We hire out aerial camera kits to film and survey crews. The kits are rigged by a different crew almost every week, and are dropped, rained on and packed in a hurry.

We request a design for a bare multicopter frame for six electric rotors. We fit the motors, propellers, electronics and batteries ourselves.

1. Volume: 300 frames a year.
2. Class: motor axes on a 1,000 mm circle, with propellers up to 20 inches.
3. Lift: the rotors give 240 N together at full thrust. Take-off mass is up to 12 kg.
4. Camera: 4 kg with its gimbal, which clamps to two 12 mm rails at 155 mm centres. It needs 320 mm of clear height below them.
5. Batteries: up to 40 N in all. Crews must be able to shift them at least 70 mm fore and aft to balance different cameras, with no more than a hex key.
6. Our motors bolt on with four M3 screws on a 25 mm circle or four M4 on a 30 mm circle. Our boards have M3 holes on 30.5 and 45 mm squares.
7. The bare frame weighs no more than 2.7 kg.
8. Between jobs it stands on a van shelf 750 by 550 mm with 500 mm of headroom. A crew must get it ready for the shelf by hand, without tools.
9. Whatever carries a motor out from the middle gets broken. A crew must be able to swap it in the field without tools. Our depot must be able to change one motor without removing another.
10. It survives level landings at 3 g at full take-off mass, on tarmac or grass.
11. It works outdoors in dust and light rain without corroding. Motor wires are guarded along their way.
12. This is a premium product. Long life and quick repair count for more than the lowest price, but we will compare offers.

The designer's answer:

## What the loads come to

- Thrust: 240 N over three tips is 80 N each.
- Landing: 12 kg × 9.81 × 3 / 2 = 177 N on each of two legs.
- Hard hire use means spare booms, few loose parts and standard screws.

## Six rotors on a 1,000 mm circle

| Option | At the brief's limits | Verdict |
|---|---|---|
| Six booms, one rotor each | Neighbouring axes are 500 mm apart; a 20 inch propeller is 508 mm | The discs overlap |
| Three booms, two rotors each | Axes are 866 mm apart, leaving 358 mm between discs | Chosen |

The lower rotor of each pair works in the upper one's wash and loses some efficiency. I accept that for three roots instead of six.

## Booms that pull out

A folding boom stays attached, but its hinge must carry the full moment. With 0.05 mm of play over a 41 mm knuckle, a tip 355 mm away moves 0.4 mm. A broken boom also means taking out a pin. A plug-in boom is its own spare part.

A plain sliding fit isn't enough either: 0.2 mm of play over a 46 mm socket gives 0.2/46 × 330 = 1.4 mm at the motor. So the socket's two upper facets form a vee, and two M5 wing screws drive the boom up into it. The upper one pulls on an insert in the boom; the lower one pushes from the socket's keel. At 1.2 N m I estimate 0.7 and 1.4 kN, still to be measured. They act 20 mm behind the mouth: 2.1 kN × 20 mm = 42 N m, against 80 N × 330 mm = 26 N m.

A key on the insert keeps an upside-down boom 3 mm from home, where the screws can't enter.

## The boom's section and material

A 25 mm round tube with a 1.5 mm wall has a second moment of 7,700 mm⁴. An octagon 25 wide and 36 high with the same wall has about 22,800 and can't turn in its socket. Stress at the mouth is 26,400 / 1,267 = 21 MPa. In carbon tube of 85 GPa the tip rises 80 × 330³ / (3 × 85,000 × 22,800) = 0.5 mm.

In phenolic laminate, at about 7 GPa, the same boom would bend 6 mm, and nothing would stop a hurried crew from flying such a frame. So the parts list names only carbon: quasi-isotropic T300 carbon-epoxy for the plates and roll-wrapped T700 for the tubes. Both cost more than laminate.

## A hub of two plates

Two 3 mm plates, 240 mm across flats, stand 44 mm apart. The boom's moment at the socket screws, 80 N × 388 mm = 31 N m, becomes 31 / 0.047 = 660 N in each plate. Three screws above and four below take it, at 220 and 165 N each against about 2 kN in shear. Thirteen posts, a centre post and a front post hold the plates apart.

## Tips that release one motor

Each motor has its own plate and its own half of an X-shaped spider. Two screws along the boom and two in the plate's tail free that half. The tail is screwed to a ring 61 mm inboard, so the pair's moment there, 80 N × 61 mm = 4.9 N m, becomes at most about 96 N in each plate, 51 mm apart.

The plate's opening is a rounded square set on its corner. That leaves about 1.6 mm of material beside both motor patterns.

## Legs that stay when the booms go

Legs under the booms would leave nothing to stand on in the van. Two T legs therefore hang from carrier tubes clamped in the hub. They splay 22 degrees to a 626 mm track. The strut, 20 × 1.5 mm, sees 177 N × 132 mm / 375 mm³ = 62 MPa at its socket. Fixed legs can enter a wide shot; retracting ones would add drives and mass.

## Rails and a sliding tray

The gimbal rails sit in rubber grommets, which also soften vibration. The battery tray slides on the same rails and needs no second track. It has 85 mm of travel between a grommet and a pin. With 190 mm packs against their stops, their centre moves from 123 to 38 mm behind the hub's. Four slit clamps hold it. A pack that slipped 26 mm past the tray's rear edge could meet the rear propeller, so a stop stands behind each pack. It reaches 14 mm below the tray, and its face lies 8 mm inside the rear edge.

## Pieces, materials and processes

At 300 a year, milling from bar needs no casting tools.

| Pieces | Material | Process and what it asks |
|---|---|---|
| Hub, motor and leg plates, bulkheads, tray | T300 carbon-epoxy plate | Routed; inside corners 1.5 mm or more |
| Booms, carriers, struts, skids, rails | T700 carbon-epoxy tube | Sawn, all but the skids drilled in jigs; constant section |
| Boom sockets, slit clamps, leg rings, skid tees | aluminium 7075-T6 | Milled, anodised |
| Wing screws | aluminium 7075-T6 | Turned, then milled, anodised |
| Inserts, plugs, spiders, tip rings, collars, leg sockets, hangers, front post, pack stops | aluminium 6061-T6 | Milled, anodised |
| Hub and centre posts | aluminium 6061-T6 | Turned, anodised |
| Caps, grommets | EPDM rubber | Moulded |

M3 screws, lock nuts and rail pins are bought in stainless steel, and the wing screws' locking strips in nylon.

## Wires

Six phase wires run inside each boom through passages at least 14 mm wide. A funnel in each socket's back leads them into the hub. Four 35 mm holes in the bottom plate pass battery and gimbal leads.

## Building and repairing it

1. Hangers, posts, sockets and carrier clamps go on the bottom plate.
2. The carrier tubes slide in, and the top plate closes the hub.
3. The legs slide on, then the finished booms.
4. Grommets, rails and tray follow, then the rail pins.

The carrier clamps are pinched from below, so the top plate comes off with the frame on its legs.

## Check against the brief

| Need | Verdict |
|---|---|
| 1. 300 a year | Not shown: 50 milled pieces a frame make 15,000 a year, and their machine hours are to be worked out |
| 2. 1,000 mm, 20 inch | Met; the tray clears the rear disc by 26 mm at its rear stop |
| 3. 240 N | To be proof-tested: the boom's bending is worked out but not every joint |
| 4. Camera | Rail interface and height met: 358 mm clear under the hangers, 354 mm under the empty tray, 340 mm under its pack stops, against 320. Packs over 34 mm high leave less beneath them, so the camera must hang ahead of them; its room there is to be worked out. Rails to be load-tested |
| 5. Batteries | Travel met: 85 mm against 70, with one hex key. The 40 N load is to be tested |
| 6. Motors, boards | Met: each motor plate has both hole circles, and the hub's slots, 21.5 to 34 mm from its centre, take the squares' 21.6 and 31.8 mm |
| 7. 2.7 kg | To be weighed: piece-by-piece estimate about 2,530 g, with carbon at 1.6 g/cm³ |
| 8. Shelf | Met: 642 × 476 × 437 mm with booms out, against 750 × 550 × 500. The bare booms, 403 mm long, fit between the skids; with propellers on, that is to be tried |
| 9. Swaps | Motors met: four frame screws each. Booms missed: two wing screws free each one without tools, but can be lost until they have lanyards |
| 10. 3 g landing | Strut at 62 MPa in carbon; to be drop-tested |
| 11. Weather | Wires guarded in the booms, but open in the hub and between spider and motor, where they need sleeves; corrosion to be tested. The hub is open, so boards need their own protection |
| 12. Price, long life | Not costed: material and machining are to be priced. Life needs a vibration test of tips and clamps |

Known weak spots:

- The upper wing screws come right out and can be lost; so can a lower one that is turned too far. The lower one alone gives 28 N m against 26, the upper one alone only 0.7 kN × 20 mm = 14 N m, so every wing screw needs a short swivelling lanyard to its socket.
- A 22 inch propeller would pass the tray by under 1 mm at its rear stop, so the booms must be marked for 20 inches at most.
- A landing on the skids' ends puts 177 N × 212 mm / 116 mm³ = 323 MPa in each skid, against the tube's 550. The tees and leg sockets are still to be worked out for it.

## Booms on loose screws

The model that follows doesn't have the lanyards, and they hold up its release. Still to be worked out are a loop that turns freely on the wing screw, an anchor on the socket, and a length that lets the screw out but stays clear of boom and propellers.

design.py (build123d, millimetres) builds the pieces and their assembly, and ends with product, the parts list, where each made piece names the folder of its shop programs. Its other words: bodies: what moves as one, the first standing still; joins: how the copies of a body hold; joints: a tree, each at 0 in the pose drawn; after: joints that move first; holds_by: the pair that keeps a setting, or hand, or load; stops: copies that meet at the end of a range; order: each copy with the way it comes from, and how far; show: about six seconds of the product at work; comes_out: pulls right out; carries: the load of its use; yearly: how many are made in a year; spec: the ratings, loads, sizes and flows of such a product; drives: what moves each axis; tools: tool points with their payload. Part 1 of 2:

FILE: design.py
"""Y6 multicopter airframe, 1000 mm class: three plug-in booms with coaxial motor seats, two T legs, gimbal rails and a sliding battery tray.

It is sold bare: the owner fits motors, propellers, controllers, wiring and batteries.
"""
import functools
import math

from build123d import *


# ---- Layout
MOTOR_CIRCLE = 1000
BOOM_ANGLES = (90, 210, 330)
BOOM_Z = 410  # boom axes over the floor
SIDES = (0, 180)  # right and left leg

# ---- Screw holes and fits
M3, M3_CLEAR = 3, 3.2
M4_CLEAR = 4.3
M5, M5_CLEAR, M5_PITCH = 5, 5.5, 0.8
THREAD_DEPTH = 7  # blind M3 threads
SINK_D = 6.8  # for ISO 10642 M3
SLIDE_PLAY = 0.1  # a side
CLAMP_PLAY = 0.05  # a side, in slit clamps
BOND_GAP = 0.1  # a side, for epoxy
SLIT = 1
ROD_SLIT = 1.5  # in the clamps on skids and rails: it stays open until the thinnest tube is gripped
LEAD_IN = 0.4
CUTTER_R = 1.6  # inside corners of small milled and routed pieces
EDGE = 1  # broken outside corners

# ---- Octagonal tube of booms and leg carriers
TUBE_W, TUBE_H, TUBE_FACET, TUBE_R = 25, 36, 7, 3
TUBE_WALL = 1.5

# ---- Hub plates
HUB_R, HUB_FLATS, HUB_CORNER_R = 120, 12, 6  # HUB_R: centre to flat
HUB_GAP, HUB_T = 44, 3
PLATE_T = 2  # bulkheads and leg plates
BOARD_SLOT = (21.5, 34)  # from and to radius: boards on the 30.5 and 45 mm squares
TOP_SLOT_ANGLES = (0, 45, 90, 135, 180, 225, 315)
TOP_WINDOWS = (  # right half; corners as x, y
    ((14, -42), (14, -70), (33, -70)),
    ((35, -43), (42, -35), (54, -47), (46, -55)),
    ((44, 61), (33, 44), (40, 24), (40, -10), (50, -10), (50, 24), (53, 40)),
    ((46, 88), (29, 99), (24, 90), (38, 75)),
    ((56, -76), (72, -76), (72, -84), (58, -93)),
)
TOP_MIDDLE_WINDOWS = (  # right half of each, from the centre line round to it
    ((3, 44), (3, 91)),
    ((6, -22), (6, -68)),
    ((26, -74), (49, -92), (36, -102)),
)
TOP_SLOTS = (  # right half; x, y, length, width, angle
    (98, 0, 40, 10, 90), (84, 35, 32, 6, 0), (82, -35, 36, 6, 0), (60, 61, 26, 6, 90), (15, 83, 15, 3.2, 45), (15, 52, 16, 3.2, -45),
)
CLAMP_NOTCH_W, CLAMP_NOTCH_D = 22, 6
LEAD_HOLE_D, LEAD_HOLE_X, LEAD_HOLE_Y = 35, 24.5, 80
SIGNAL_HOLE_D, SIGNAL_HOLE_Y = 10, 12
BOTTOM_SLOTS = ((21.5, 52, (45, 135, 225, 315)), (30, 56, (30, 150, 210, 330)), (23, 35, (90, 270)))  # from, to, angles
SPARE_HOLES_X = (10, 39)  # along the front edge

# ---- Posts between the plates
POST_D = 6.35  # bright bar as it comes
POSTS = ((0, 97), *((i * x, y) for x, y in ((45, 68), (62, -58), (84, 82), (114, 30), (57, 30), (86, -20)) for i in (1, -1)))
COLUMN_D, COLUMN_HEAD_D, COLUMN_HEAD_T, COLUMN_PILOT_D = 10, 37, 5, 24
COLUMN_SCREW_R, COLUMN_SCREW_ANGLES = 15.5, (0, 180, 250, 290)
FRONT_Y, FRONT_T, FRONT_STEM_W, FRONT_BLEND = -111, 6, 7, 3.5
FRONT_HEAD_W, FRONT_HEAD_H, FRONT_SCREWS_X = 44, 6, (-18, 0, 18)
FOOT_W, FOOT_L, FOOT_H, FOOT_SCREW_X, FOOT_SCREW_Y = 16, 17, 4, 4.5, 9

# ---- Boom socket, bulkhead and wing screws
SLEEVE_W, SLEEVE_H, SLEEVE_FACET, SLEEVE_R, SLEEVE_L = 30, 41, 8, 1.5, 50
KEEL_H, KEEL_FACET, KEEL_FROM = 4.5, 11.5, 0.5  # the sleeve is thicker underneath, for the lower wing screw's thread
SOCKET_DEPTH = 46
VEE_PLAY = 0.3  # over and under the boom, so that only its two upper facets bear
BOOM_PULL = 100  # well clear of the socket
RELIEF_R, RELIEF_OUT = 5, 0.2  # the cutter's reliefs in the bore's corners
FLANGE_W, FLANGE_T, FLANGE_CHAMFER = 48, 13, 2
PASSAGE_W, PASSAGE_Y, PASSAGE_R = 14, (-18, 11), 5  # for the motor wires; it lies low, to take the boom's key
FUNNEL_D = 32  # leads wires and plugs past the rear post
SOCKET_SCREWS_TOP = ((112, -10), (115, 0), (112, 10))  # from the hub's centre, and across
SOCKET_SCREWS_UNDER = ((112, -18), (112, -10), (112, 10), (112, 18))
PANEL_FROM, PANEL_L, PANEL_H, PANEL_DEPTH, PANEL_RIB, PANEL_R = 12, 26, 13, 0.8, 2, 2  # ribbed recess in each side
PANEL_RIB_L = 21
BULKHEAD_W, BULKHEAD_R = 60, 3
BULKHEAD_GAP = 14  # under the keel
BULKHEAD_SCREWS = (40, 14)  # across and high
LOCK_R = 150  # hub centre to wing screws
WING_SPAN, WING_T, WING_H, WING_HUB_D, WING_NECK = 26, 5, 7, 9, 1.5
WING_SHANK, WING_POINT_D, WING_RELIEF_D, WING_RELIEF_L = 12, 3.4, 4, 1.6
STRIP_AT, STRIP_L, STRIP_W, STRIP_DEPTH, STRIP_GRIP = 7, 7, 1.6, 1.2, 0.04  # nylon locking strip in the thread
JACK_GAP = 1  # under the lower wing screw's shoulder when its point bears
JACK_SEAT_D, BOOM_HOLE_D, GLUE_HOLE_D = 5.2, 6, 2
WING_ANGLES = ((90, 150, 65), (90, 110, 90))  # as they come tight, above and below
WING_TURNS, JACK_TURNS = 16, 6  # until a wing screw is out; until the lower one, still in its thread, frees the boom
INSERT_FLANGE_T, INSERT_FLANGE_IN, INSERT_WALL, INSERT_WEB, INSERT_BORE, INSERT_R = 1.5, 0.2, 1.5, 12, 17, 5
KEY_W, KEY_T, KEY_L, KEY_Y = 6, 2, 3, -16.3

# ---- Boom tip; lengths from the motor axis
MOTOR_GAP, MOTOR_PLATE_T = 48, 3
SEAT_W, SEAT_FLAT, SEAT_NOSE, SEAT_NOSE_W, SEAT_NECK = 56, 15, 24, 26, 25
SEAT_HOLE_W, SEAT_HOLE_R = 18.5, 4.5  # a rounded square on its corner, 22 across
M3_CIRCLE, M4_CIRCLE = 25, 30  # the four-screw patterns of 50 to 60 mm outrunner motors
TAIL_W, TAIL_L, EAR_L = 27, 65, 8
TAIL_SLOT = (21, 57, 11)  # from, to, width
TIP_RING_AT, TIP_RING_W, TIP_RING_CHAMFER, TIP_SCREW_Y = 61, 31, 2, 10.5
SET_SCREW_L = 3  # they bear on the boom's sides
RACK_HOLE_D, RACK_HOLE_Z, RACK_HOLE_DEPTH = 2, 18, 1.5  # the anodiser's rack holds the tip ring by these
RING_T = 7
BOOM_END, COLLAR_L, COLLAR_SCREW_Z = 29, 14, 8
PLUG_FLANGE_T = 1.5
PILOT_D, PILOT_L = 17, 2  # on the tip plug
SPIDER_FLANGE_T, SPIDER_NOSE, SPIDER_NOSE_W = 3, 13, 23
SPIDER_CORE_H, SPIDER_TROUGH_W, SPIDER_WAIST_H, SPIDER_R, SPIDER_SEAM = 19, 17, 14, 5, 0.2  # of both halves together
SPIDER_SCREWS = (9, 25)  # across and high
WIRE_BORE = 14  # for six phase wires
WIRE_CHANNEL_L, WIRE_SLOT = 8, (10.5, 23.5, 9)  # each motor's wires rise through its spider; from, to, width
ACCESS_D, SHAFT_HOLE_D = 5.7, 12  # for an M3 cap screw on its driver; under the motor's shaft
SCALLOP_R, SCALLOP_DEPTH = 8, 1.5  # in the nose, for the driver of the foremost M4 screw
ARM_W, ARM_FOOT_W, ARM_FOOT_T, ARM_BLEND, ARM_ROOT = 16, 8.5, 3, 8, 14
ARM_WINDOW_W, ARM_WINDOW, ARM_WINDOW_R = 8, (10, 20), 2.1
ARM_SCREWS = (8.5, 46)  # along and across

# ---- Leg carriers and legs
CARRIER_FROM, CARRIER_TO = 40, 191  # inner end
CLAMPS_X, CLAMP_W, CLAMP_T, CLAMP_SCREW_Y, CLAMP_SLIT_Z = (76, 115), 40, 10, 16.5, 8
LEG_RINGS_X, LEG_RING_W, LEG_RING_FOOT, LEG_RING_SCREWS_Z = (146, 186), 32, 32, (-21, -28)
RING_PIN_Z = 5  # a screw in each side of a leg ring stands in the tube
LUG_W, LUG_TOP, LUG_SHOULDER, LUG_SCREW_Z, LUG_CHAMFER = 22, 26, 18.5, 23, 3
LEG_PLATE = ((141, -10), (191, -10), (191, -37), (188, -44), (197, -69), (165, -82), (141, -32))
LEG_PLATE_R = 4
LEG_SLOTS_X, LEG_SLOTS_Z, LEG_SLOT_L, LEG_SLOT_W = (156, 162, 168, 174), (-18.5, -39.5), 11, 3
TRACK, SPLAY = 626, 22
STRUT_D, STRUT_FROM, STRUT_L = 20, 17, 365  # STRUT_FROM: along the strut from the skid's axis
STRUT_WALL = 1.5
LEG_SOCKET_W, LEG_SOCKET_L, LEG_SOCKET_FLOOR, LEG_SOCKET_HOLE = 30, 32, 3, 14
LEG_SOCKET_SCREWS = (23, 22)  # across and along
ROD_D, SKID_L = 12, 470
ROD_WALL = 1.5  # of skids and rails
TEE_L, TEE_BARREL_D, TEE_TOP, TEE_SHOULDER, TEE_BLEND = 46, 14.6, 9, 4, 5
TEE_LUG, TEE_LUG_UNDER, TEE_SLIT_Z, TEE_SCREW_X, TEE_SCREW_Y = 14, 1.5, 3.5, 10.5, 16
SPIGOT_L, SPIGOT_BORE = 22, 10
CAP_D, CAP_L, CAP_END, CAP_R = 15, 23, 3, 3
CAP_GRIP = 0.6  # on diameter

# ---- Rails and tray
RAIL_PITCH, RAIL_FRONT, RAIL_L, RAIL_DROP = 155, -209, 395, 41  # the common gimbal interface: 12 mm rails at 155 mm centres
PIN_D, PIN_L, PIN_HOLE_D = 2, 20, 2.1
HANGER_Y, HANGER_T, HANGER_W, HANGER_SLANT, HANGER_EYE, HANGER_SCREWS = 45, 8, 30, 60, 21, 23
GROMMET_D, GROMMET_FLANGE_D, GROMMET_FLANGE_T, GROMMET_R = 16, 19, 1.5, 0.6
GROMMET_GRIP = 0.5  # on the rail's diameter: it squeezes the rubber by 11%
TRAY_W, TRAY_L, TRAY_Y, TRAY_R = 266, 92, 180, 7
TRAY_T, TRAY_DROP = 3, 12  # TRAY_DROP: its top under the rails' axes
TRAY_SLOTS = ((94, 29, 66, 13, 0), (123, -14, 38, 6, 90), (61, -10, 30, 6, 90), (106, -1, 14, 6, 90))  # x, y, length, width, angle
TRAY_NOTCH_W = 104  # room for the hand at the rear boom's lower wing screw, in part
TRAY_BRIDGE_W, TRAY_BRIDGE_Y = 194, (-90, -68)  # ties the two wings together under the hub
TRAY_CLAMPS_Y, TRAY_CLAMP_W, TRAY_CLAMP_SCREWS = (-41, -5), 23, 16
TRAY_LUG_W, TRAY_LUG_FROM, TRAY_LUG, TRAY_PINCH = 16, 6, 13, 9.5
TRAY_RELIEF_L, TRAY_RELIEF_W, TRAY_HINGE_T = 9, 3.6, 1.2  # a T-slot under the rail leaves a hinge between the clamp's jaws
PACK_STOP_X, PACK_STOP_Y, PACK_STOP_W, PACK_STOP_T, PACK_STOP_H, PACK_STOP_SCREWS = 94, 41, 40, 6, 14, 24  # from the tray's middle; behind each pack

# ---- Worked out
MOTOR_R = MOTOR_CIRCLE / 2
HUB_OUT = HUB_GAP / 2 + HUB_T
SOCKET_MOUTH = HUB_R + SLEEVE_L
SOCKET_FLOOR = SOCKET_MOUTH - SOCKET_DEPTH
KEEL_Z = SLEEVE_H / 2 + KEEL_H
JACK_SEAT_Z = KEEL_Z + JACK_GAP - WING_SHANK
BOOM_FROM = SOCKET_FLOOR + INSERT_FLANGE_T
BOOM_L = MOTOR_R - BOOM_END - BOOM_FROM
INSERT_H = TUBE_H / 2 - TUBE_WALL - BOND_GAP
INSERT_BACK, INSERT_FRONT = SOCKET_FLOOR - LOCK_R, SOCKET_MOUTH - LOCK_R
SPIDER_BACK = PLUG_FLANGE_T - BOOM_END
SKID_Z = CAP_D / 2
LEG_SOCKET_AT = STRUT_FROM + STRUT_L + LEG_SOCKET_FLOOR - LEG_SOCKET_L / 2  # its middle, along the strut
HANGER_H = RAIL_DROP - HUB_OUT
GROMMET_HALF = HANGER_T / 2 + GROMMET_FLANGE_T
SLIDE_FORWARD = TRAY_Y + TRAY_CLAMPS_Y[0] - RING_T / 2 - HANGER_Y - GROMMET_HALF
LOCATING_PIN_Y = HANGER_Y - GROMMET_HALF - PIN_D / 2
PINS_Y = (-LOCATING_PIN_Y, LOCATING_PIN_Y, TRAY_Y + TRAY_CLAMPS_Y[1] + (RING_T + PIN_D) / 2)  # two locate a rail between its hangers, the third stops the tray
BOTH = (1, -1)


def polar(r, angle):
    return r * math.cos(math.radians(angle)), r * math.sin(math.radians(angle))


def turned(x, y, angle):
    c, s = polar(1, angle)
    return x * c - y * s, x * s + y * c


def grid(across, along):
    return [(i * across / 2, j * along / 2) for i in BOTH for j in BOTH]


def mirrored(half):
    """An outline from its right half."""
    return [*half, *((-x, *rest) for x, *rest in reversed(half))]


def flipped(half):
    """An outline from its upper half."""
    return [*half, *((x, -y, *rest) for x, y, *rest in reversed(half))]


def on_strut(across, along):
    """A point of the right leg, as x and height over the boom plane."""
    x, z = turned(across, along, SPLAY)
    return TRACK / 2 + x, SKID_Z + z - BOOM_Z


def facing(at, way):
    """A place whose z points that way: out of a drilled face, or toward a screw's head."""
    return Location(Plane(at, z_dir=way))


UP, DOWN = (0, 0, 1), (0, 0, -1)
SOCKET_HOLES_TOP, SOCKET_HOLES_UNDER = ([turned(r, y, a) for a in BOOM_ANGLES for r, y in row] for row in (SOCKET_SCREWS_TOP, SOCKET_SCREWS_UNDER))
CLAMP_PINCH_HOLES, CLAMP_PIN_HOLES, CLAMP_FOOT_HOLES = ([(i * x, y) for i in BOTH for x in CLAMPS_X] for y in (CLAMP_SCREW_Y, 0, -CLAMP_SCREW_Y))
COLUMN_HOLES = [polar(COLUMN_SCREW_R, a) for a in COLUMN_SCREW_ANGLES]
FRONT_HOLES = [(x, FRONT_Y) for x in FRONT_SCREWS_X]
FOOT_HOLES = [(i * FOOT_SCREW_X, FRONT_Y + FOOT_SCREW_Y) for i in BOTH]
TOP_SCREWS = [*POSTS, *SOCKET_HOLES_TOP, *CLAMP_FOOT_HOLES, *COLUMN_HOLES, *FRONT_HOLES]
BOTTOM_SCREWS = [(0, 0), *POSTS, *SOCKET_HOLES_UNDER, *CLAMP_FOOT_HOLES]
HANGERS = grid(RAIL_PITCH, 2 * HANGER_Y)
HANGER_HOLES = [(x + i * HANGER_SCREWS / 2, y) for x, y in HANGERS for i in BOTH]
TRAY_CLAMPS = [(i * RAIL_PITCH / 2, y) for i in BOTH for y in TRAY_CLAMPS_Y]
TRAY_HOLES = [(x + i * TRAY_CLAMP_SCREWS / 2, y) for x, y in TRAY_CLAMPS for i in BOTH]
PACK_STOP_HOLES = [(i * PACK_STOP_X + j * PACK_STOP_SCREWS / 2, PACK_STOP_Y) for i in BOTH for j in BOTH]
TAIL_HOLES = [(-TIP_RING_AT, i * TIP_SCREW_Y) for i in BOTH]
MOTOR_M3_HOLES = [polar(M3_CIRCLE / 2, a) for a in range(45, 360, 90)]
MOTOR_M4_HOLES = [polar(M4_CIRCLE / 2, a) for a in range(0, 360, 90)]
LEG_RING_HOLES = [(x, z) for x in LEG_RINGS_X for z in LEG_RING_SCREWS_Z]
LEG_SOCKET_HOLES = [on_strut(a, LEG_SOCKET_AT + b) for a, b in grid(*LEG_SOCKET_SCREWS)]


# ---- Sketches that several pieces share
def octagon_corners(w, h, facet):
    return mirrored([(w / 2 - facet, -h / 2), (w / 2, facet - h / 2), (w / 2, h / 2 - facet), (w / 2 - facet, h / 2)])


def over(upper, lower):
    """The upper half of one octagon on the lower half of another."""
    return [*lower[:2], *upper[2:6], *lower[6:]]


def grown_corners(w, h, facet, grow):
    return octagon_corners(w + 2 * grow, h + 2 * grow, facet + grow * (2 - math.sqrt(2)))


def tube_corners(grow=0.0):
    return grown_corners(TUBE_W, TUBE_H, TUBE_FACET, grow)


def outline(corners, radius=0.0):
    """A polygon with rounded corners; a corner given as x, y, r has its own radius."""
    points = [c[:2] for c in corners]
    if sum(a[0] * b[1] - b[0] * a[1] for a, b in zip(points, points[1:] + points[:1])) < 0:
        points.reverse()
    with BuildSketch() as sketch:
        Polygon(*points, align=None)
        for corner in corners:
            if r := corner[2] if len(corner) > 2 else radius:
                fillet(sketch.vertices().sort_by_distance(corner[:2])[0], r)
    return sketch.sketch


def tube_section(grow=0.0, radius=TUBE_R):
    return outline(tube_corners(grow), radius)


def collar_section():
    return outline(octagon_corners(SLEEVE_W, SLEEVE_H, SLEEVE_FACET), SLEEVE_R)


def sleeve_section(grow=0.0):
    return outline(over(grown_corners(SLEEVE_W, SLEEVE_H, SLEEVE_FACET, grow), grown_corners(SLEEVE_W, 2 * KEEL_Z, KEEL_FACET, grow)), SLEEVE_R + grow)


def radial_slots(inner, outer, angles):
    with BuildSketch() as sketch:
        for a in angles:
            with Locations(polar((inner + outer) / 2, a)):
                SlotCenterToCenter(outer - inner, M3_CLEAR, rotation=a)
    return sketch.sketch


def paired_slots(slots):
    with BuildSketch() as sketch:
        for x, y, length, width, angle in slots:
            for i in BOTH:
                with Locations((i * x, y)):
                    SlotOverall(length, width, rotation=i * angle)
    return sketch.sketch


def hub_outline():
    step = 360 / HUB_FLATS
    return outline([polar(HUB_R / math.cos(math.radians(step / 2)), (k + 0.5) * step) for k in range(HUB_FLATS)], HUB_CORNER_R)


def bore_at(places, d, depth):
    """Cuts a hole into the piece being built, down from each place."""
    with Locations(*places):
        Cylinder(d / 2, depth, align=(Align.CENTER, Align.CENTER, Align.MAX), mode=Mode.SUBTRACT)


# ---- Hub
def make_top_plate():
    with BuildPart() as plate:
        with BuildSketch():
            add(hub_outline())
            with Locations((HUB_R, 0), (-HUB_R, 0)):
                RectangleRounded(2 * CLAMP_NOTCH_D, CLAMP_NOTCH_W, CUTTER_R, mode=Mode.SUBTRACT)
            Circle(COLUMN_PILOT_D / 2 + SLIDE_PLAY, mode=Mode.SUBTRACT)
            for corners in TOP_WINDOWS:
                for i in BOTH:
                    add(outline([(i * x, y) for x, y in corners], CUTTER_R), mode=Mode.SUBTRACT)
            for half in TOP_MIDDLE_WINDOWS:
                add(outline(mirrored(half), CUTTER_R), mode=Mode.SUBTRACT)
            add(paired_slots(TOP_SLOTS), mode=Mode.SUBTRACT)
            add(radial_slots(*BOARD_SLOT, TOP_SLOT_ANGLES), mode=Mode.SUBTRACT)
            with Locations(*TOP_SCREWS, *((i * SPARE_HOLES_X[0], FRONT_Y) for i in BOTH)):
                Circle(M3_CLEAR / 2, mode=Mode.SUBTRACT)
            with Locations(*HANGER_HOLES):  # a hex key reaches the hangers' screws through these
                Circle(M3_CLEAR / 2, mode=Mode.SUBTRACT)
        extrude(amount=HUB_T)
    return plate.part


def make_bottom_plate():
    with BuildPart() as plate:
        with BuildSketch():
            add(hub_outline())
            with GridLocations(2 * LEAD_HOLE_X, 2 * LEAD_HOLE_Y, 2, 2):
                Circle(LEAD_HOLE_D / 2, mode=Mode.SUBTRACT)
            with GridLocations(0, 2 * SIGNAL_HOLE_Y, 1, 2):
                Circle(SIGNAL_HOLE_D / 2, mode=Mode.SUBTRACT)
            for row in BOTTOM_SLOTS:
                add(radial_slots(*row), mode=Mode.SUBTRACT)
            with Locations(*BOTTOM_SCREWS, *CLAMP_PINCH_HOLES, *CLAMP_PIN_HOLES, *FOOT_HOLES, *HANGER_HOLES, *((i * x, FRONT_Y) for x in SPARE_HOLES_X for i in BOTH)):
                Circle(M3_CLEAR / 2, mode=Mode.SUBTRACT)
        extrude(amount=HUB_T)
    return plate.part


def make_hub_post():
    with BuildPart() as post:
        with BuildSketch():
            Circle(POST_D / 2)
        extrude(amount=HUB_GAP)
        chamfer(post.edges().filter_by(GeomType.CIRCLE), LEAD_IN)
        bore_at([facing((0, 0, HUB_GAP), UP), facing((0, 0, 0), DOWN)], M3, THREAD_DEPTH)
    return post.part


def make_centre_post():
    """A column whose head carries the top plate and whose pilot centres it."""
    under, top = HUB_GAP - COLUMN_HEAD_T, HUB_GAP + HUB_T
    with BuildPart() as post:
        with BuildSketch(Plane.XZ):
            add(outline([(0, 0), (COLUMN_D / 2 - LEAD_IN, 0), (COLUMN_D / 2, LEAD_IN), (COLUMN_D / 2, under, CUTTER_R), (COLUMN_HEAD_D / 2, under),
                         (COLUMN_HEAD_D / 2, HUB_GAP), (COLUMN_PILOT_D / 2, HUB_GAP), (COLUMN_PILOT_D / 2, top - LEAD_IN), (COLUMN_PILOT_D / 2 - LEAD_IN, top), (0, top)]))
        revolve(axis=Axis.Z)
        bore_at([facing((0, 0, 0), DOWN)], M3, THREAD_DEPTH)
        bore_at([(x, y, HUB_GAP) for x, y in COLUMN_HOLES], M3, COLUMN_HEAD_T)
    return post.part


def front_post_section():
    return outline(mirrored([(FOOT_W / 2, 0), (FOOT_W / 2, FOOT_H), (FRONT_STEM_W / 2, FOOT_H, FRONT_BLEND), (FRONT_STEM_W / 2, HUB_GAP - FRONT_HEAD_H, FRONT_BLEND),
                                   (FRONT_HEAD_W / 2, HUB_GAP - FRONT_HEAD_H), (FRONT_HEAD_W / 2, HUB_GAP)]))


def make_front_post():
    with BuildPart() as post:
        with BuildSketch(Plane.XZ):
            add(front_post_section())
        extrude(amount=FRONT_T / 2, both=True)
        with Locations((0, -FRONT_T / 2, 0)):
            Box(FOOT_W, FOOT_L, FOOT_H, align=(Align.CENTER, Align.MIN, Align.MIN))
        bore_at([(x, 0, HUB_GAP) for x in FRONT_SCREWS_X], M3, THREAD_DEPTH)
        bore_at([(i * FOOT_SCREW_X, FOOT_SCREW_Y, FOOT_H) for i in BOTH], M3_CLEAR, FOOT_H)
    return post.part


def socket_bore():
    """Its two upper facets are a vee of the boom's own size; the other flats have play, and each corner has a relief."""
    w, h, facet = TUBE_W + 2 * SLIDE_PLAY, TUBE_H + 2 * VEE_PLAY, TUBE_FACET + SLIDE_PLAY
    points = over(octagon_corners(w, h, facet + VEE_PLAY), octagon_corners(w, h, facet))
    with BuildSketch() as sketch:
        add(outline(points, RELIEF_R))
        corners = [Vector(c) for c in points]
        for before, corner, after in zip(corners[-1:] + corners, corners, corners[1:] + corners[:1]):
            inward = ((before - corner).normalized() + (after - corner).normalized()).normalized()
            with Locations(corner + inward * (RELIEF_R / math.cos(math.pi / 8) - RELIEF_OUT)):
                Circle(RELIEF_R)
    return sketch.sketch


def panel_sketch():
    """The recess in a socket's side, with a rib that runs out from its inner end; x along the boom."""
    end, rib = PANEL_FROM + PANEL_L, PANEL_FROM + PANEL_RIB_L
    half = [(rib, PANEL_RIB / 2, 0.4 * PANEL_RIB), (PANEL_FROM, PANEL_RIB / 2), (PANEL_FROM, PANEL_H / 2), (end, PANEL_H / 2)]
    return outline(flipped(half), PANEL_R)


def flange_section():
    return outline(octagon_corners(FLANGE_W, HUB_GAP, FLANGE_CHAMFER))


def passage_section():
    return outline(mirrored([(PASSAGE_W / 2, y) for y in PASSAGE_Y]), PASSAGE_R)


def make_boom_socket():
    """z runs out along the boom from the hub's edge, y is up.

    Both wing screws drive the boom up into the bore's vee: the upper one pulls on the root insert, and the lower one, tapped in the keel, pushes on it.
    At 1.2 N m they give 0.7 and 1.4 kN, 20 mm behind the mouth. That holds 42 N m against the 26 of full thrust, and leaves no play sideways.
    """
    with BuildPart() as socket:
        with BuildSketch():
            add(flange_section())
        extrude(amount=-FLANGE_T)
        with BuildSketch():
            add(sleeve_section())
        extrude(amount=SLEEVE_L)
        with Locations((0, -HUB_GAP / 2, 0)):  # the keel clears the bottom plate's edge
            Box(SLEEVE_W, KEEL_H, 2 * KEEL_FROM, align=(Align.CENTER, Align.MAX, Align.CENTER), mode=Mode.SUBTRACT)
        with BuildSketch(Plane.XY.offset(SLEEVE_L)):
            add(socket_bore())
        extrude(amount=-SOCKET_DEPTH, mode=Mode.SUBTRACT)
        chamfer(socket.faces().sort_by(Axis.Z)[-1].inner_wires()[0].edges(), LEAD_IN)
        with BuildSketch(Plane.XY.offset(-FLANGE_T)):
            add(passage_section())
        extrude(amount=FLANGE_T + SLEEVE_L - SOCKET_DEPTH, mode=Mode.SUBTRACT)
        with Locations((0, 0, -FLANGE_T)):
            Cone(FUNNEL_D / 2, 0, FUNNEL_D / 2, align=(Align.CENTER, Align.CENTER, Align.MIN), mode=Mode.SUBTRACT)
        with BuildSketch(*(Plane((i * SLEEVE_W / 2, 0, 0), x_dir=UP, z_dir=(i, 0, 0)) for i in BOTH)):
            add(panel_sketch())
        extrude(amount=-PANEL_DEPTH, mode=Mode.SUBTRACT)
        with Locations(facing((0, SLEEVE_H / 2, LOCK_R - HUB_R), (0, 1, 0))):
            CounterSinkHole(M5_CLEAR / 2, M5_CLEAR / 2 + LEAD_IN, SLEEVE_H / 2, 90)
        bore_at([facing((0, -KEEL_Z, LOCK_R - HUB_R), (0, -1, 0))], M5, KEEL_Z)
        bore_at([facing((x, j * HUB_GAP / 2, r - HUB_R), (0, j, 0)) for j, row in zip(BOTH, (SOCKET_SCREWS_TOP, SOCKET_SCREWS_UNDER)) for r, x in row], M3, THREAD_DEPTH)
        bore_at(grid(*BULKHEAD_SCREWS), M3, FLANGE_T)
    return socket.part


def make_bulkhead():
    """It laps the edges of both hub plates, and so locates its socket."""
    with BuildPart() as plate:
        with BuildSketch():
            RectangleRounded(BULKHEAD_W, 2 * HUB_OUT, BULKHEAD_R)
            add(sleeve_section(SLIDE_PLAY), mode=Mode.SUBTRACT)
            Rectangle(BULKHEAD_GAP, HUB_OUT, align=(Align.CENTER, Align.MAX), mode=Mode.SUBTRACT)
            with Locations(*grid(*BULKHEAD_SCREWS)):
                Circle(M3_CLEAR / 2, mode=Mode.SUBTRACT)
        extrude(amount=PLATE_T)
    return plate.part


def wing_sketch():
    with BuildSketch() as sketch:
        SlotOverall(WING_SPAN, WING_T)
        Circle(WING_HUB_D / 2)
        fillet(sketch.vertices().filter_by(lambda v: abs(v.X) < WING_HUB_D / 2 and abs(abs(v.Y) - WING_T / 2) < 0.01), WING_T / 2)
    return sketch.sketch


def strip_plane():
    """The floor of the slot in a wing screw's thread; x runs along the screw."""
    return Plane((0, M5 / 2 - STRIP_DEPTH, -STRIP_AT), x_dir=UP, z_dir=(0, 1, 0))


def make_wing_screw():
    """z = 0 is the shoulder. Above the boom it bears with that, below with its flat point."""
    point = (M5 - WING_POINT_D) / 2
    with BuildPart() as screw:
        with BuildSketch(Plane.XZ):
            add(outline([(0, -WING_SHANK), (WING_POINT_D / 2, -WING_SHANK), (M5 / 2, point - WING_SHANK), (M5 / 2, -WING_RELIEF_L), (WING_RELIEF_D / 2, -WING_RELIEF_L),
                         (WING_RELIEF_D / 2, 0), (WING_HUB_D / 2, 0), (WING_HUB_D / 2, WING_NECK), (0, WING_NECK)]))
        revolve(axis=Axis.Z)
        with BuildSketch(Plane.XY.offset(WING_NECK)):
            add(wing_sketch())
        extrude(amount=WING_H - WING_NECK)
        with BuildSketch(strip_plane()):
            SlotOverall(STRIP_L, STRIP_W)
        extrude(amount=STRIP_DEPTH, mode=Mode.SUBTRACT)
    return screw.part


# ---- Booms; z runs out along the boom, y is up
def octagonal_tube(length):
    with BuildPart() as tube:
        with BuildSketch():
            add(tube_section())
            add(tube_section(-TUBE_WALL, TUBE_R - TUBE_WALL), mode=Mode.SUBTRACT)
        extrude(amount=length)
    return tube.part


def make_boom():
    with BuildPart() as boom:
        add(octagonal_tube(BOOM_L))
        bore_at([facing((0, TUBE_H / 2, LOCK_R - BOOM_FROM), (0, 1, 0))], BOOM_HOLE_D, TUBE_H)
        bore_at([facing((TUBE_W / 2, 0, LOCK_R - BOOM_FROM), (1, 0, 0))], GLUE_HOLE_D, TUBE_W)
        bore_at([facing((TUBE_W / 2, j * COLLAR_SCREW_Z, BOOM_L - COLLAR_L / 2), (1, 0, 0)) for j in BOTH], M3_CLEAR, TUBE_W)
    return boom.part


def plug_section():
    return tube_section(-TUBE_WALL - BOND_GAP)


def insert_pocket():
    return tube_section(-TUBE_WALL - BOND_GAP - INSERT_WALL, INSERT_R)


def key_section():
    return outline([(x, KEY_Y + y) for x, y in mirrored([(KEY_W / 2, -KEY_T / 2), (KEY_W / 2, KEY_T / 2)])])


def make_root_insert():
    """z = 0 is the wing screws' axis. It backs the tube for the socket's whole depth, and its key keeps a boom that is upside down from going home.

    It is pushed in dry until its flange meets the tube. PTFE plugs then shut thread and seat, and the epoxy is injected through the boom's two side holes.
    """
    with BuildPart() as insert:
        with BuildSketch(Plane.XY.offset(INSERT_BACK)):
            add(plug_section())
        extrude(amount=SOCKET_DEPTH)
        chamfer(insert.faces().sort_by(Axis.Z)[-1].edges(), LEAD_IN)
        with BuildSketch(Plane.XY.offset(INSERT_BACK)):
            add(tube_section(-INSERT_FLANGE_IN))
        extrude(amount=INSERT_FLANGE_T)
        with BuildSketch(Plane.XY.offset(INSERT_BACK)):
            add(key_section())
        extrude(amount=-KEY_L)
        with BuildSketch(*(Plane((0, 0, j * INSERT_WEB / 2), x_dir=(1, 0, 0), z_dir=(0, 0, j)) for j in BOTH)):
            add(insert_pocket())
        extrude(amount=SOCKET_DEPTH, mode=Mode.SUBTRACT)
        Hole(INSERT_BORE / 2)
        bore_at([facing((0, INSERT_H, 0), (0, 1, 0))], M5, INSERT_H)
        bore_at([facing((0, -INSERT_H, 0), (0, -1, 0))], JACK_SEAT_D, INSERT_H - JACK_SEAT_Z)
    return insert.part


def make_tip_ring():
    with BuildPart() as ring:
        with BuildSketch():
            add(outline(octagon_corners(TIP_RING_W, MOTOR_GAP, TIP_RING_CHAMFER)))
            add(tube_section(SLIDE_PLAY), mode=Mode.SUBTRACT)
        extrude(amount=RING_T / 2, both=True)
        chamfer(ring.faces().sort_by(Axis.Z)[-1].inner_wires()[0].edges(), LEAD_IN)
        bore_at([facing((i * TIP_SCREW_Y, j * MOTOR_GAP / 2, 0), (0, j, 0)) for i in BOTH for j in BOTH], M3, THREAD_DEPTH - 1)
        bore_at([facing((TIP_RING_W / 2, 0, 0), (1, 0, 0))], M3, TIP_RING_W)
        bore_at([facing((i * TIP_RING_W / 2, j * RACK_HOLE_Z, 0), (i, 0, 0)) for i in BOTH for j in BOTH], RACK_HOLE_D, RACK_HOLE_DEPTH)
    return ring.part


def make_tip_collar():
    with BuildPart() as collar:
        with BuildSketch():
            add(collar_section())
            add(tube_section(SLIDE_PLAY), mode=Mode.SUBTRACT)
        extrude(amount=COLLAR_L / 2, both=True)
        chamfer(collar.faces().sort_by(Axis.Z)[-1].inner_wires()[0].edges(), LEAD_IN)
        with Locations(*(facing((i * SLEEVE_W / 2, j * COLLAR_SCREW_Z, 0), (i, 0, 0)) for i in BOTH for j in BOTH)):
            CounterSinkHole(M3_CLEAR / 2, SINK_D / 2, SLEEVE_W / 2, 90)
    return collar.part


def make_tip_plug():
    """z = 0 is the boom's end. Bonded and screwed in the tube, it takes both spiders on its pilot."""
    with BuildPart() as plug:
        with BuildSketch():
            add(plug_section())
        extrude(amount=-COLLAR_L)
        chamfer(plug.faces().sort_by(Axis.Z)[0].edges(), LEAD_IN)
        with BuildSketch():
            add(tube_section())
        extrude(amount=PLUG_FLANGE_T)
        with BuildSketch(Plane.XY.offset(PLUG_FLANGE_T)):
            Circle(PILOT_D / 2)
        extrude(amount=PILOT_L)
        chamfer(plug.faces().sort_by(Axis.Z)[-1].edges(), LEAD_IN)
        with Locations((0, 0, PLUG_FLANGE_T + PILOT_L)):
            CounterSinkHole(WIRE_BORE / 2, WIRE_BORE / 2 + LEAD_IN, counter_sink_angle=90)
        bore_at([(x, y, PLUG_FLANGE_T) for x, y in grid(*SPIDER_SCREWS)], M3, THREAD_DEPTH + 1)
        bore_at([facing((i * (TUBE_W / 2 - TUBE_WALL), j * COLLAR_SCREW_Z, -COLLAR_L / 2), (i, 0, 0)) for i in BOTH for j in BOTH], M3, THREAD_DEPTH - 2)
    return plug.part


def spider_section():
    """The V of its two arms, seen along the boom."""
    return outline(mirrored([(TUBE_W / 2, SPIDER_SEAM / 2), (TUBE_W / 2, SPIDER_WAIST_H / 2, SPIDER_R), (SEAT_W / 2, MOTOR_GAP / 2 - ARM_FOOT_T), (SEAT_W / 2, MOTOR_GAP / 2),
                             (SEAT_W / 2 - ARM_FOOT_W, MOTOR_GAP / 2), (SPIDER_TROUGH_W / 2, SPIDER_CORE_H / 2, SPIDER_R)]))


def spider_flange():
    return outline(mirrored([(TUBE_W / 2, SPIDER_SEAM / 2, 0), *tube_corners()[2:4]]), TUBE_R)


def spider_plan(back=SPIDER_BACK):
    """The spider seen from above: x across, y along the boom from the motor axis."""
    with BuildSketch() as sketch:
        add(outline(mirrored([(TUBE_W / 2, back), (TUBE_W / 2, -ARM_W / 2, ARM_BLEND), (SEAT_W / 2, -ARM_W / 2), (SEAT_W / 2, ARM_W / 2),
                              (ARM_ROOT, ARM_W / 2, ARM_BLEND), (SPIDER_NOSE_W / 2, SPIDER_NOSE)])))
        with Locations((0, SPIDER_NOSE + SCALLOP_R - SCALLOP_DEPTH)):
            Circle(SCALLOP_R, mode=Mode.SUBTRACT)
    return sketch.sketch


def inboard_slot(near, far, width):
    """A slot on the boom's side of the motor axis; x runs out along the boom."""
    with BuildSketch() as sketch:
        with Locations((-(near + far) / 2, 0)):
            SlotOverall(far - near, width)
    return sketch.sketch


def spider_windows():
    with BuildSketch() as sketch:
        with GridLocations(sum(ARM_WINDOW), 0, 2, 1):
            RectangleRounded(ARM_WINDOW[1] - ARM_WINDOW[0], ARM_WINDOW_W, ARM_WINDOW_R)
    return sketch.sketch


def make_motor_spider():
    """One half of the X; z = 0 is the motor axis, y = 0 the seam.

    It comes off with its plate after two screws along the boom and the two in the plate's tail, all clear of the motor.
    A straight driver then reaches every motor screw from the seam: M3 through the four holes, M4 through windows, wire slot and scallop.
    """
    seam = Plane((0, 0, 0), x_dir=UP, z_dir=(0, 1, 0))
    with BuildPart() as spider:
        with BuildSketch(Plane.XY.offset(SPIDER_BACK + SPIDER_FLANGE_T)):
            add(spider_section())
        extrude(amount=SPIDER_NOSE - SPIDER_BACK - SPIDER_FLANGE_T)
        with BuildSketch(Plane.XZ):
            add(spider_plan())
        extrude(amount=MOTOR_GAP, both=True, mode=Mode.INTERSECT)
        with BuildSketch(Plane.XY.offset(SPIDER_BACK)):
            add(spider_flange())
        extrude(amount=SPIDER_FLANGE_T)
        with BuildSketch(Plane((0, SPIDER_WAIST_H / 2, 0), x_dir=(1, 0, 0), z_dir=(0, 1, 0))):
            add(spider_windows())
        extrude(amount=MOTOR_GAP / 2, mode=Mode.SUBTRACT)
        with BuildSketch(seam):
            add(inboard_slot(*WIRE_SLOT))
            Circle(SHAFT_HOLE_D / 2)
            with Locations(*MOTOR_M3_HOLES):
                Circle(ACCESS_D / 2)
        extrude(amount=MOTOR_GAP / 2, mode=Mode.SUBTRACT)
        bore_at([facing((0, 0, SPIDER_BACK), DOWN)], PILOT_D + 2 * SLIDE_PLAY, WIRE_CHANNEL_L)
        bore_at([facing((x, y, SPIDER_BACK), DOWN) for x, y in grid(*SPIDER_SCREWS) if y > 0], M3_CLEAR, SPIDER_FLANGE_T)
        bore_at([facing((x, MOTOR_GAP / 2, z), (0, 1, 0)) for z, x in grid(*ARM_SCREWS)], M3, MOTOR_GAP / 4)
    return spider.part


def make_motor_plate():
    """x runs out along the boom from the motor axis. The motor sits on top and covers the countersunk screws, which stay in."""
    half = [(SEAT_NOSE, SEAT_NOSE_W / 2), (SEAT_FLAT / 2, SEAT_W / 2), (-SEAT_FLAT / 2, SEAT_W / 2), (-SEAT_NECK, TAIL_W / 2, 2 * CUTTER_R),
            (EAR_L + (TIP_RING_W - TAIL_W) / 2 - TAIL_L, TAIL_W / 2), (EAR_L - TAIL_L, TIP_RING_W / 2), (-TAIL_L, TIP_RING_W / 2)]
    with BuildPart() as plate:
        with BuildSketch():
            add(outline(flipped(half), CUTTER_R))
            RectangleRounded(SEAT_HOLE_W, SEAT_HOLE_W, SEAT_HOLE_R, rotation=45, mode=Mode.SUBTRACT)
            add(inboard_slot(*TAIL_SLOT), mode=Mode.SUBTRACT)
            with Locations(*MOTOR_M3_HOLES, *TAIL_HOLES):
                Circle(M3_CLEAR / 2, mode=Mode.SUBTRACT)
            with Locations(*MOTOR_M4_HOLES):
                Circle(M4_CLEAR / 2, mode=Mode.SUBTRACT)
        extrude(amount=MOTOR_PLATE_T)
        with Locations(*((x, y, MOTOR_PLATE_T) for x, y in grid(*ARM_SCREWS))):
            CounterSinkHole(M3_CLEAR / 2, SINK_D / 2, counter_sink_angle=90)
    return plate.part


# ---- Leg carriers and legs
def make_carrier_tube():
    """A screw of each clamp and two of each leg ring stand in its holes."""
    with BuildPart() as tube:
        add(octagonal_tube(CARRIER_TO - CARRIER_FROM))
        bore_at([facing((0, -TUBE_H / 2, x - CARRIER_FROM), (0, -1, 0)) for x in CLAMPS_X], M3_CLEAR, TUBE_H / 2)
        bore_at([facing((TUBE_W / 2, RING_PIN_Z, x - CARRIER_FROM), (1, 0, 0)) for x in LEG_RINGS_X], M3_CLEAR, TUBE_W)
    return tube.part


def carrier_clamp_section():
    return outline(octagon_corners(CLAMP_W, HUB_GAP, EDGE))


def make_carrier_clamp():
    """A slit frame between the hub plates. It is held and pinched from below, so the top plate comes off without freeing the legs.

    The top plate is screwed to its unslit side only, for the jaw sinks below the posts' height as it grips. A pin screw keeps the tube from sliding out.
    """
    with BuildPart() as clamp:
        with BuildSketch():
            add(carrier_clamp_section())
            add(tube_section(CLAMP_PLAY), mode=Mode.SUBTRACT)
        extrude(amount=CLAMP_T / 2, both=True)
        chamfer([edge for face in clamp.faces().filter_by(Axis.Z) for edge in face.inner_wires()[0].edges()], LEAD_IN)
        with Locations((CLAMP_W / 4, CLAMP_SLIT_Z, 0)):
            Box(CLAMP_W / 2, SLIT, CLAMP_T, mode=Mode.SUBTRACT)
        pinch = facing((CLAMP_SCREW_Y, -HUB_GAP / 2, 0), (0, -1, 0))
        bore_at([pinch], M3, HUB_GAP)
        bore_at([pinch], M3_CLEAR, HUB_GAP / 2 + CLAMP_SLIT_Z)
        bore_at([facing((x, j * HUB_GAP / 2, 0), (0, j, 0)) for x, j in ((-CLAMP_SCREW_Y, 1), (-CLAMP_SCREW_Y, -1), (0, -1))], M3, THREAD_DEPTH)
    return clamp.part


def slit_and_pinch(inner, outer, screw, lug_w, slit):
    """Slits the ring being built along y from inner to outer; the pinch screw comes from +x and is tapped in the far jaw."""
    with Locations((0, (inner + outer) / 2, 0)):
        Box(slit, abs(outer - inner), 2 * RING_T, mode=Mode.SUBTRACT)
    seat = facing((lug_w / 2, screw, 0), (1, 0, 0))
    bore_at([seat], M3, lug_w)
    bore_at([seat], M3_CLEAR, lug_w / 2)


def leg_ring_section():
    return outline(mirrored([(LEG_RING_W / 2, -LEG_RING_FOOT), (LEG_RING_W / 2, LUG_SHOULDER - LUG_CHAMFER), (LEG_RING_W / 2 - LUG_CHAMFER, LUG_SHOULDER),
                                   (LUG_W / 2, LUG_SHOULDER, CUTTER_R), (LUG_W / 2, LUG_TOP, EDGE)]))


def make_leg_ring():
    with BuildPart() as ring:
        with BuildSketch():
            add(leg_ring_section())
            add(tube_section(CLAMP_PLAY), mode=Mode.SUBTRACT)
        extrude(amount=RING_T / 2, both=True)
        chamfer([edge for face in ring.faces().filter_by(Axis.Z) for edge in face.inner_wires()[0].edges()], LEAD_IN)
        slit_and_pinch(0, LUG_TOP, LUG_SCREW_Z, LUG_W, SLIT)
        bore_at([facing((i * LEG_RING_W / 2, y, 0), (i, 0, 0)) for i in BOTH for y in (*LEG_RING_SCREWS_Z, RING_PIN_Z)], M3, THREAD_DEPTH)
    return ring.part


def make_leg_plate():
    """x from the hub's centre, y from the boom plane."""
    with BuildPart() as plate:
        with BuildSketch():
            add(outline(LEG_PLATE, LEG_PLATE_R))
            with Locations(*((x, y) for x in LEG_SLOTS_X for y in LEG_SLOTS_Z)):
                SlotOverall(LEG_SLOT_L, LEG_SLOT_W, rotation=90, mode=Mode.SUBTRACT)
            with Locations(*LEG_RING_HOLES, *LEG_SOCKET_HOLES, on_strut(0, LEG_SOCKET_AT)):
                Circle(M3_CLEAR / 2, mode=Mode.SUBTRACT)
        extrude(amount=PLATE_T)
    return plate.part


def make_leg_socket():
    """z runs up the strut, which is bonded in from below and stands against the floor; a screw in each cheek pins it."""
    with BuildPart() as socket:
        with BuildSketch():
            add(outline(octagon_corners(LEG_SOCKET_W, LEG_RING_W, EDGE)))
            Circle(LEG_SOCKET_HOLE / 2, mode=Mode.SUBTRACT)
        extrude(amount=LEG_SOCKET_L / 2, both=True)
        bore_at([facing((0, 0, -LEG_SOCKET_L / 2), DOWN)], STRUT_D + 2 * BOND_GAP, LEG_SOCKET_L - LEG_SOCKET_FLOOR)
        chamfer(socket.faces().sort_by(Axis.Z)[0].inner_wires()[0].edges(), LEAD_IN)
        bore_at([facing((x, j * LEG_RING_W / 2, z), (0, j, 0)) for x, z in grid(*LEG_SOCKET_SCREWS) for j in BOTH], M3, THREAD_DEPTH)
        bore_at([facing((0, LEG_RING_W / 2, 0), (0, 1, 0))], M3, LEG_RING_W)
    return socket.part


def round_tube(d, wall, length):
    with BuildPart() as tube:
        with BuildSketch():
            Circle(d / 2)
            Circle(d / 2 - wall, mode=Mode.SUBTRACT)
        extrude(amount=length)
    return tube.part


def make_strut():
    with BuildPart() as strut:
        add(round_tube(STRUT_D, STRUT_WALL, STRUT_L))
        bore_at([facing((0, STRUT_D / 2, LEG_SOCKET_AT - STRUT_FROM), (0, 1, 0))], M3_CLEAR, STRUT_D)
        bore_at([facing((-STRUT_D / 2, 0, SPIGOT_L / 2), (-1, 0, 0))], M3_CLEAR, STRUT_D / 2)
    return strut.part


def tee_section():
    """Seen along the skid: the barrel, the seat for the strut's boss and the pinch lug on the inner side."""
    with BuildSketch() as sketch:
        Circle(TEE_BARREL_D / 2)
        add(outline([(-TEE_LUG, -TEE_LUG_UNDER), (0, -TEE_LUG_UNDER), polar(TEE_BARREL_D / 2, -30), (STRUT_D / 2, TEE_SHOULDER), (STRUT_D / 2, TEE_TOP), (-TEE_LUG, TEE_TOP)]))
        fillet(sketch.vertices().sort_by_distance((-TEE_BARREL_D / 2, -TEE_LUG_UNDER))[0], TEE_BLEND)
    return sketch.sketch


def make_skid_tee():
    """The skid runs along y, the strut up z."""
    with BuildPart() as tee:
        with BuildSketch(Plane.XZ):
            add(tee_section())
        extrude(amount=TEE_L / 2, both=True)
        with BuildSketch(Plane.XY.offset(TEE_TOP)):
            Circle(STRUT_D / 2 - CLAMP_PLAY)
        extrude(amount=STRUT_FROM - TEE_TOP)
        with BuildSketch(Plane.XY.offset(STRUT_FROM)):
            Circle(STRUT_D / 2 - STRUT_WALL - BOND_GAP)
        extrude(amount=SPIGOT_L)
        chamfer(tee.faces().sort_by(Axis.Z)[-1].edges(), LEAD_IN)
        bore_at([(0, 0, STRUT_FROM + SPIGOT_L)], SPIGOT_BORE, SPIGOT_L)
        bore_at([facing((0, TEE_L / 2, 0), (0, 1, 0))], ROD_D + 2 * CLAMP_PLAY, TEE_L)
        chamfer(tee.faces().sort_by(Axis.Y)[-1].inner_wires()[0].edges(), LEAD_IN)
        with Locations((-TEE_LUG / 2, 0, TEE_SLIT_Z)):
            Box(TEE_LUG, TEE_L, ROD_SLIT, mode=Mode.SUBTRACT)
        seats = [(-TEE_SCREW_X, j * TEE_SCREW_Y, TEE_TOP) for j in BOTH]
        bore_at(seats, M3, TEE_BARREL_D)
        bore_at(seats, M3_CLEAR, TEE_TOP - TEE_SLIT_Z)
        bore_at([facing((-STRUT_D / 2, 0, STRUT_FROM + SPIGOT_L / 2), (-1, 0, 0))], M3, STRUT_D / 2)
    return tee.part


def make_skid():
    return round_tube(ROD_D, ROD_WALL, SKID_L)


def make_end_cap():
    """z = 0 is the tube's end; the cap's skirt points down."""
    bore, skirt = (ROD_D - CAP_GRIP) / 2, CAP_END - CAP_L
    with BuildPart() as cap:
        with BuildSketch(Plane.XZ):
            add(outline([(0, 0), (bore, 0), (bore, skirt + LEAD_IN), (bore + LEAD_IN, skirt), (CAP_D / 2, skirt), (CAP_D / 2, CAP_END, CAP_R), (0, CAP_END)]))
        revolve(axis=Axis.Z)
    return cap.part


# ---- Rails and tray
def make_rail():
    with BuildPart() as rail:
        add(round_tube(ROD_D, ROD_WALL, RAIL_L))
        bore_at([facing((ROD_D / 2, 0, y - RAIL_FRONT), (1, 0, 0)) for y in PINS_Y], PIN_HOLE_D, ROD_D)
    return rail.part


def hanger_section():
    run, rise = polar(1, HANGER_SLANT)
    apex = -HANGER_EYE / 2 / run
    return outline([(0, apex, HANGER_EYE / 2), *mirrored([(HANGER_W / 2, apex + HANGER_W / 2 * rise / run), (HANGER_W / 2, HANGER_H)])])


def make_rail_hanger():
    """A closed eye for one grommet. The rail runs along z, y is up."""
    with BuildPart() as hanger:
        with BuildSketch():
            add(hanger_section())
            Circle(GROMMET_D / 2, mode=Mode.SUBTRACT)
        extrude(amount=HANGER_T / 2, both=True)
        chamfer([face.inner_wires()[0].edge() for face in hanger.faces().filter_by(Axis.Z)], LEAD_IN)
        bore_at([facing((i * HANGER_SCREWS / 2, HANGER_H, 0), (0, 1, 0)) for i in BOTH], M3, THREAD_DEPTH)
    return hanger.part


def make_rail_grommet():
    bore, inner, outer = (ROD_D - GROMMET_GRIP) / 2, HANGER_T / 2, GROMMET_HALF
    half = [(GROMMET_D / 2, inner), (GROMMET_FLANGE_D / 2, inner), (GROMMET_FLANGE_D / 2, outer, GROMMET_R), (bore, outer, GROMMET_R)]
    with BuildPart() as grommet:
        with BuildSketch(Plane.XZ):
            add(outline(flipped(half)))
        revolve(axis=Axis.Z)
    return grommet.part

def make_tray():
    """z points down. One pack is strapped lengthwise under each wing, against its stop, so that it passes under hub and hangers."""
    front, notch = TRAY_BRIDGE_Y
    half = [(TRAY_BRIDGE_W / 2, front), (TRAY_BRIDGE_W / 2, -TRAY_L / 2), (TRAY_W / 2, -TRAY_L / 2), (TRAY_W / 2, TRAY_L / 2), (TRAY_NOTCH_W / 2, TRAY_L / 2), (TRAY_NOTCH_W / 2, notch)]
    with BuildPart() as tray:
        with BuildSketch():
            add(outline(mirrored(half), TRAY_R))
            add(paired_slots(TRAY_SLOTS), mode=Mode.SUBTRACT)
            with Locations(*PACK_STOP_HOLES):
                Circle(M3_CLEAR / 2, mode=Mode.SUBTRACT)
        extrude(amount=TRAY_T)
        with Locations(*((x, y, TRAY_T) for x, y in TRAY_HOLES)):
            CounterSinkHole(M3_CLEAR / 2, SINK_D / 2, counter_sink_angle=90)
    return tray.part


def make_pack_stop():
    """z points down from the tray's underside. It keeps a pack that slips in its strap away from the rear propeller."""
    with BuildPart() as stop:
        with BuildSketch():
            RectangleRounded(PACK_STOP_W, PACK_STOP_T, EDGE)
        extrude(amount=PACK_STOP_H)
        bore_at([facing((i * PACK_STOP_SCREWS / 2, 0, 0), DOWN) for i in BOTH], M3, THREAD_DEPTH)
    return stop.part


def tray_clamp_section():
    return outline(mirrored([(TRAY_CLAMP_W / 2, -TRAY_DROP), (TRAY_CLAMP_W / 2, 0), (TRAY_LUG_W / 2, TRAY_LUG_FROM, CUTTER_R), (TRAY_LUG_W / 2, TRAY_LUG, EDGE)]))


def tray_clamp_relief():
    floor = TRAY_HINGE_T - TRAY_DROP
    roof = floor + TRAY_RELIEF_W
    return outline(mirrored([(TRAY_RELIEF_L / 2, floor), (TRAY_RELIEF_L / 2, roof), (TRAY_RELIEF_W / 2, roof, 0), (TRAY_RELIEF_W / 2, 0)]), CUTTER_R)


def make_tray_clamp():
    """The rail runs along z, y is up. Each jaw has its own screw in the tray, so the hinge between them carries no weight."""
    with BuildPart() as clamp:
        with BuildSketch():
            add(tray_clamp_section())
            Circle(ROD_D / 2 + CLAMP_PLAY, mode=Mode.SUBTRACT)
        extrude(amount=RING_T / 2, both=True)
        chamfer([face.inner_wires()[0].edge() for face in clamp.faces().filter_by(Axis.Z)], LEAD_IN)
        with BuildSketch():
            add(tray_clamp_relief())
        extrude(amount=RING_T / 2, both=True, mode=Mode.SUBTRACT)
        slit_and_pinch(0, TRAY_LUG, TRAY_PINCH, TRAY_LUG_W, ROD_SLIT)
        bore_at([facing((i * TRAY_CLAMP_SCREWS / 2, -TRAY_DROP, 0), (0, -1, 0)) for i in BOTH], M3, THREAD_DEPTH)
    return clamp.part


# ---- Bought screws, nuts, pins and locking strips
@functools.cache
def make_screw(head, length):
    """z = 0 is the face that bears on the work, or the top of a countersunk or set screw."""
    crown, key, top = {
        "button": ([(M3 / 2, 0), (2.85, 0), (2.85, 0.3), (2.3, 1.15, 1.5), (1.3, 1.65)], 2, 1.65),
        "cap": ([(M3 / 2, 0), (2.75, 0), (2.75, 2.7), (2.5, 3)], 2.5, 3),
        "countersunk": ([(M3 / 2, -1.86), (3.36, 0)], 2, 0),
        "set": ([(M3 / 2, 0)], 1.5, 0),
    }[head]
    with BuildPart() as screw:
        with BuildSketch(Plane.XZ):
            add(outline([(0, -length), (M3 / 2 - 0.35, -length), (M3 / 2, 0.35 - length), *crown, (0, top)]))
        revolve(axis=Axis.Z)
        with BuildSketch(Plane.XY.offset(top)):
            RegularPolygon(key / 2, 6, major_radius=False)
        extrude(amount=-1.2, mode=Mode.SUBTRACT)
    return screw.part


@functools.cache
def make_lock_nut():
    with BuildPart() as nut:
        with BuildSketch():
            RegularPolygon(5.5 / 2, 6, major_radius=False)
        extrude(amount=2.4)
        with BuildSketch(Plane.XY.offset(2.4)):
            Circle(2.5)
        extrude(amount=1.6)
        bore_at([(0, 0, 4)], M3, 4)
    return nut.part


def make_rail_pin():
    with BuildPart() as pin:
        Cylinder(PIN_D / 2, PIN_L, align=(Align.CENTER, Align.CENTER, Align.MIN))
        chamfer(pin.edges().filter_by(GeomType.CIRCLE), PIN_D / 10)
    return pin.part


def make_lock_strip():
    """In the wing screw's frame. The mating thread presses into it, so it drags until the screw is almost out."""
    with BuildPart() as strip:
        with BuildSketch(strip_plane()):
            SlotOverall(STRIP_L + STRIP_GRIP, STRIP_W + STRIP_GRIP)
        extrude(amount=STRIP_DEPTH)
        Cylinder(M5 / 2, 2 * WING_SHANK, mode=Mode.INTERSECT)
    return strip.part


# ---- Places
HUB = Pos(0, 0, BOOM_Z)
BOOMS = [HUB * Rot(0, 0, a) for a in BOOM_ANGLES]  # x runs out along each boom
TIPS = [boom * Pos(MOTOR_R, 0, 0) for boom in BOOMS]
HALVES = [tip * Rot(turn, 0, 0) for tip in TIPS for turn in (0, 180)]
SEATS = [half * Pos(0, 0, MOTOR_GAP / 2) for half in HALVES]
CARRIERS = [HUB * Rot(0, 0, a) for a in SIDES]
LEGS = [Rot(0, 0, a) * Pos(TRACK / 2, 0, SKID_Z) * Rot(0, -SPLAY, 0) for a in SIDES]  # z runs up each strut
RAILS = HUB * Pos(0, 0, -RAIL_DROP)
TRAY = RAILS * Pos(0, TRAY_Y, -TRAY_DROP) * Rot(0, 180, 0)
OUTWARD = Location(Plane.YZ)  # a piece's z along +x, its y up
INWARD = Rot(0, 0, 180) * OUTWARD
FORWARD = Location(Plane.XZ)  # a piece's z along -y, its y up
BACKWARD = Rot(0, 0, 180) * FORWARD
LEG_RINGS = [HUB * Pos(i * x, 0, 0) * OUTWARD for i in BOTH for x in LEG_RINGS_X]
WING_PLACES = [HUB * Pos(*polar(LOCK_R, a), z) * Rot(0, 0, wing) * Rot(turn, 0, 0)
               for z, turn, wings in zip((SLEEVE_H / 2, -KEEL_Z - JACK_GAP), (0, 180), WING_ANGLES) for a, wing in zip(BOOM_ANGLES, wings)]
HANGER_PLACES = [RAILS * Pos(x, y, 0) * FORWARD for x, y in HANGERS]
TRAY_CLAMP_PLACES = [RAILS * Pos(x, TRAY_Y + y, 0) * (FORWARD if x > 0 else BACKWARD) for x, y in TRAY_CLAMPS]
BRACKET_OUT = LEG_RING_W / 2 + PLATE_T


def from_above(points, z=HUB_OUT):
    return [HUB * Pos(x, y, z) for x, y in points]


def from_below(points):
    return [HUB * facing((x, y, -HUB_OUT), DOWN) for x, y in points]


if __name__ == "__main__":
    boom_socket, bulkhead, hub_post, wing_screw = make_boom_socket(), make_bulkhead(), make_hub_post(), make_wing_screw()
    boom_tube, root_insert, tip_ring, tip_collar = make_boom(), make_root_insert(), make_tip_ring(), make_tip_collar()
    tip_plug, motor_spider, motor_plate = make_tip_plug(), make_motor_spider(), make_motor_plate()
    carrier_tube, carrier_clamp, leg_ring, leg_plate, leg_socket = make_carrier_tube(), make_carrier_clamp(), make_leg_ring(), make_leg_plate(), make_leg_socket()
    strut, skid_tee, skid, end_cap = make_strut(), make_skid_tee(), make_skid(), make_end_cap()
    rail, rail_hanger, rail_grommet, tray_clamp, pack_stop = make_rail(), make_rail_hanger(), make_rail_grommet(), make_tray_clamp(), make_pack_stop()
    button, lock_nut, lock_strip, rail_pin = make_screw("button", 8), make_lock_nut(), make_lock_strip(), make_rail_pin()
    assembly = Compound(children=[
        HUB * Pos(0, 0, -HUB_OUT) * make_bottom_plate(),  # Bottom plate-1
        HUB * Pos(0, 0, HUB_GAP / 2) * make_top_plate(),  # Top plate-1
        HUB * Pos(0, 0, -HUB_GAP / 2) * make_centre_post(),  # Centre post-1
        HUB * Pos(0, FRONT_Y, -HUB_GAP / 2) * make_front_post(),  # Front post-1
        *[place * hub_post for place in from_above(POSTS, -HUB_GAP / 2)],  # Hub post
        *[boom * Pos(HUB_R, 0, 0) * OUTWARD * boom_socket for boom in BOOMS],  # Boom socket
        *[boom * Pos(HUB_R, 0, 0) * OUTWARD * bulkhead for boom in BOOMS],  # Bulkhead
        *[boom * facing((HUB_R + PLATE_T, y, z), (1, 0, 0)) * button for boom in BOOMS for y, z in grid(*BULKHEAD_SCREWS)],  # Bulkhead screw
        *[place * button for place in from_below(BOTTOM_SCREWS)],  # Bottom screw
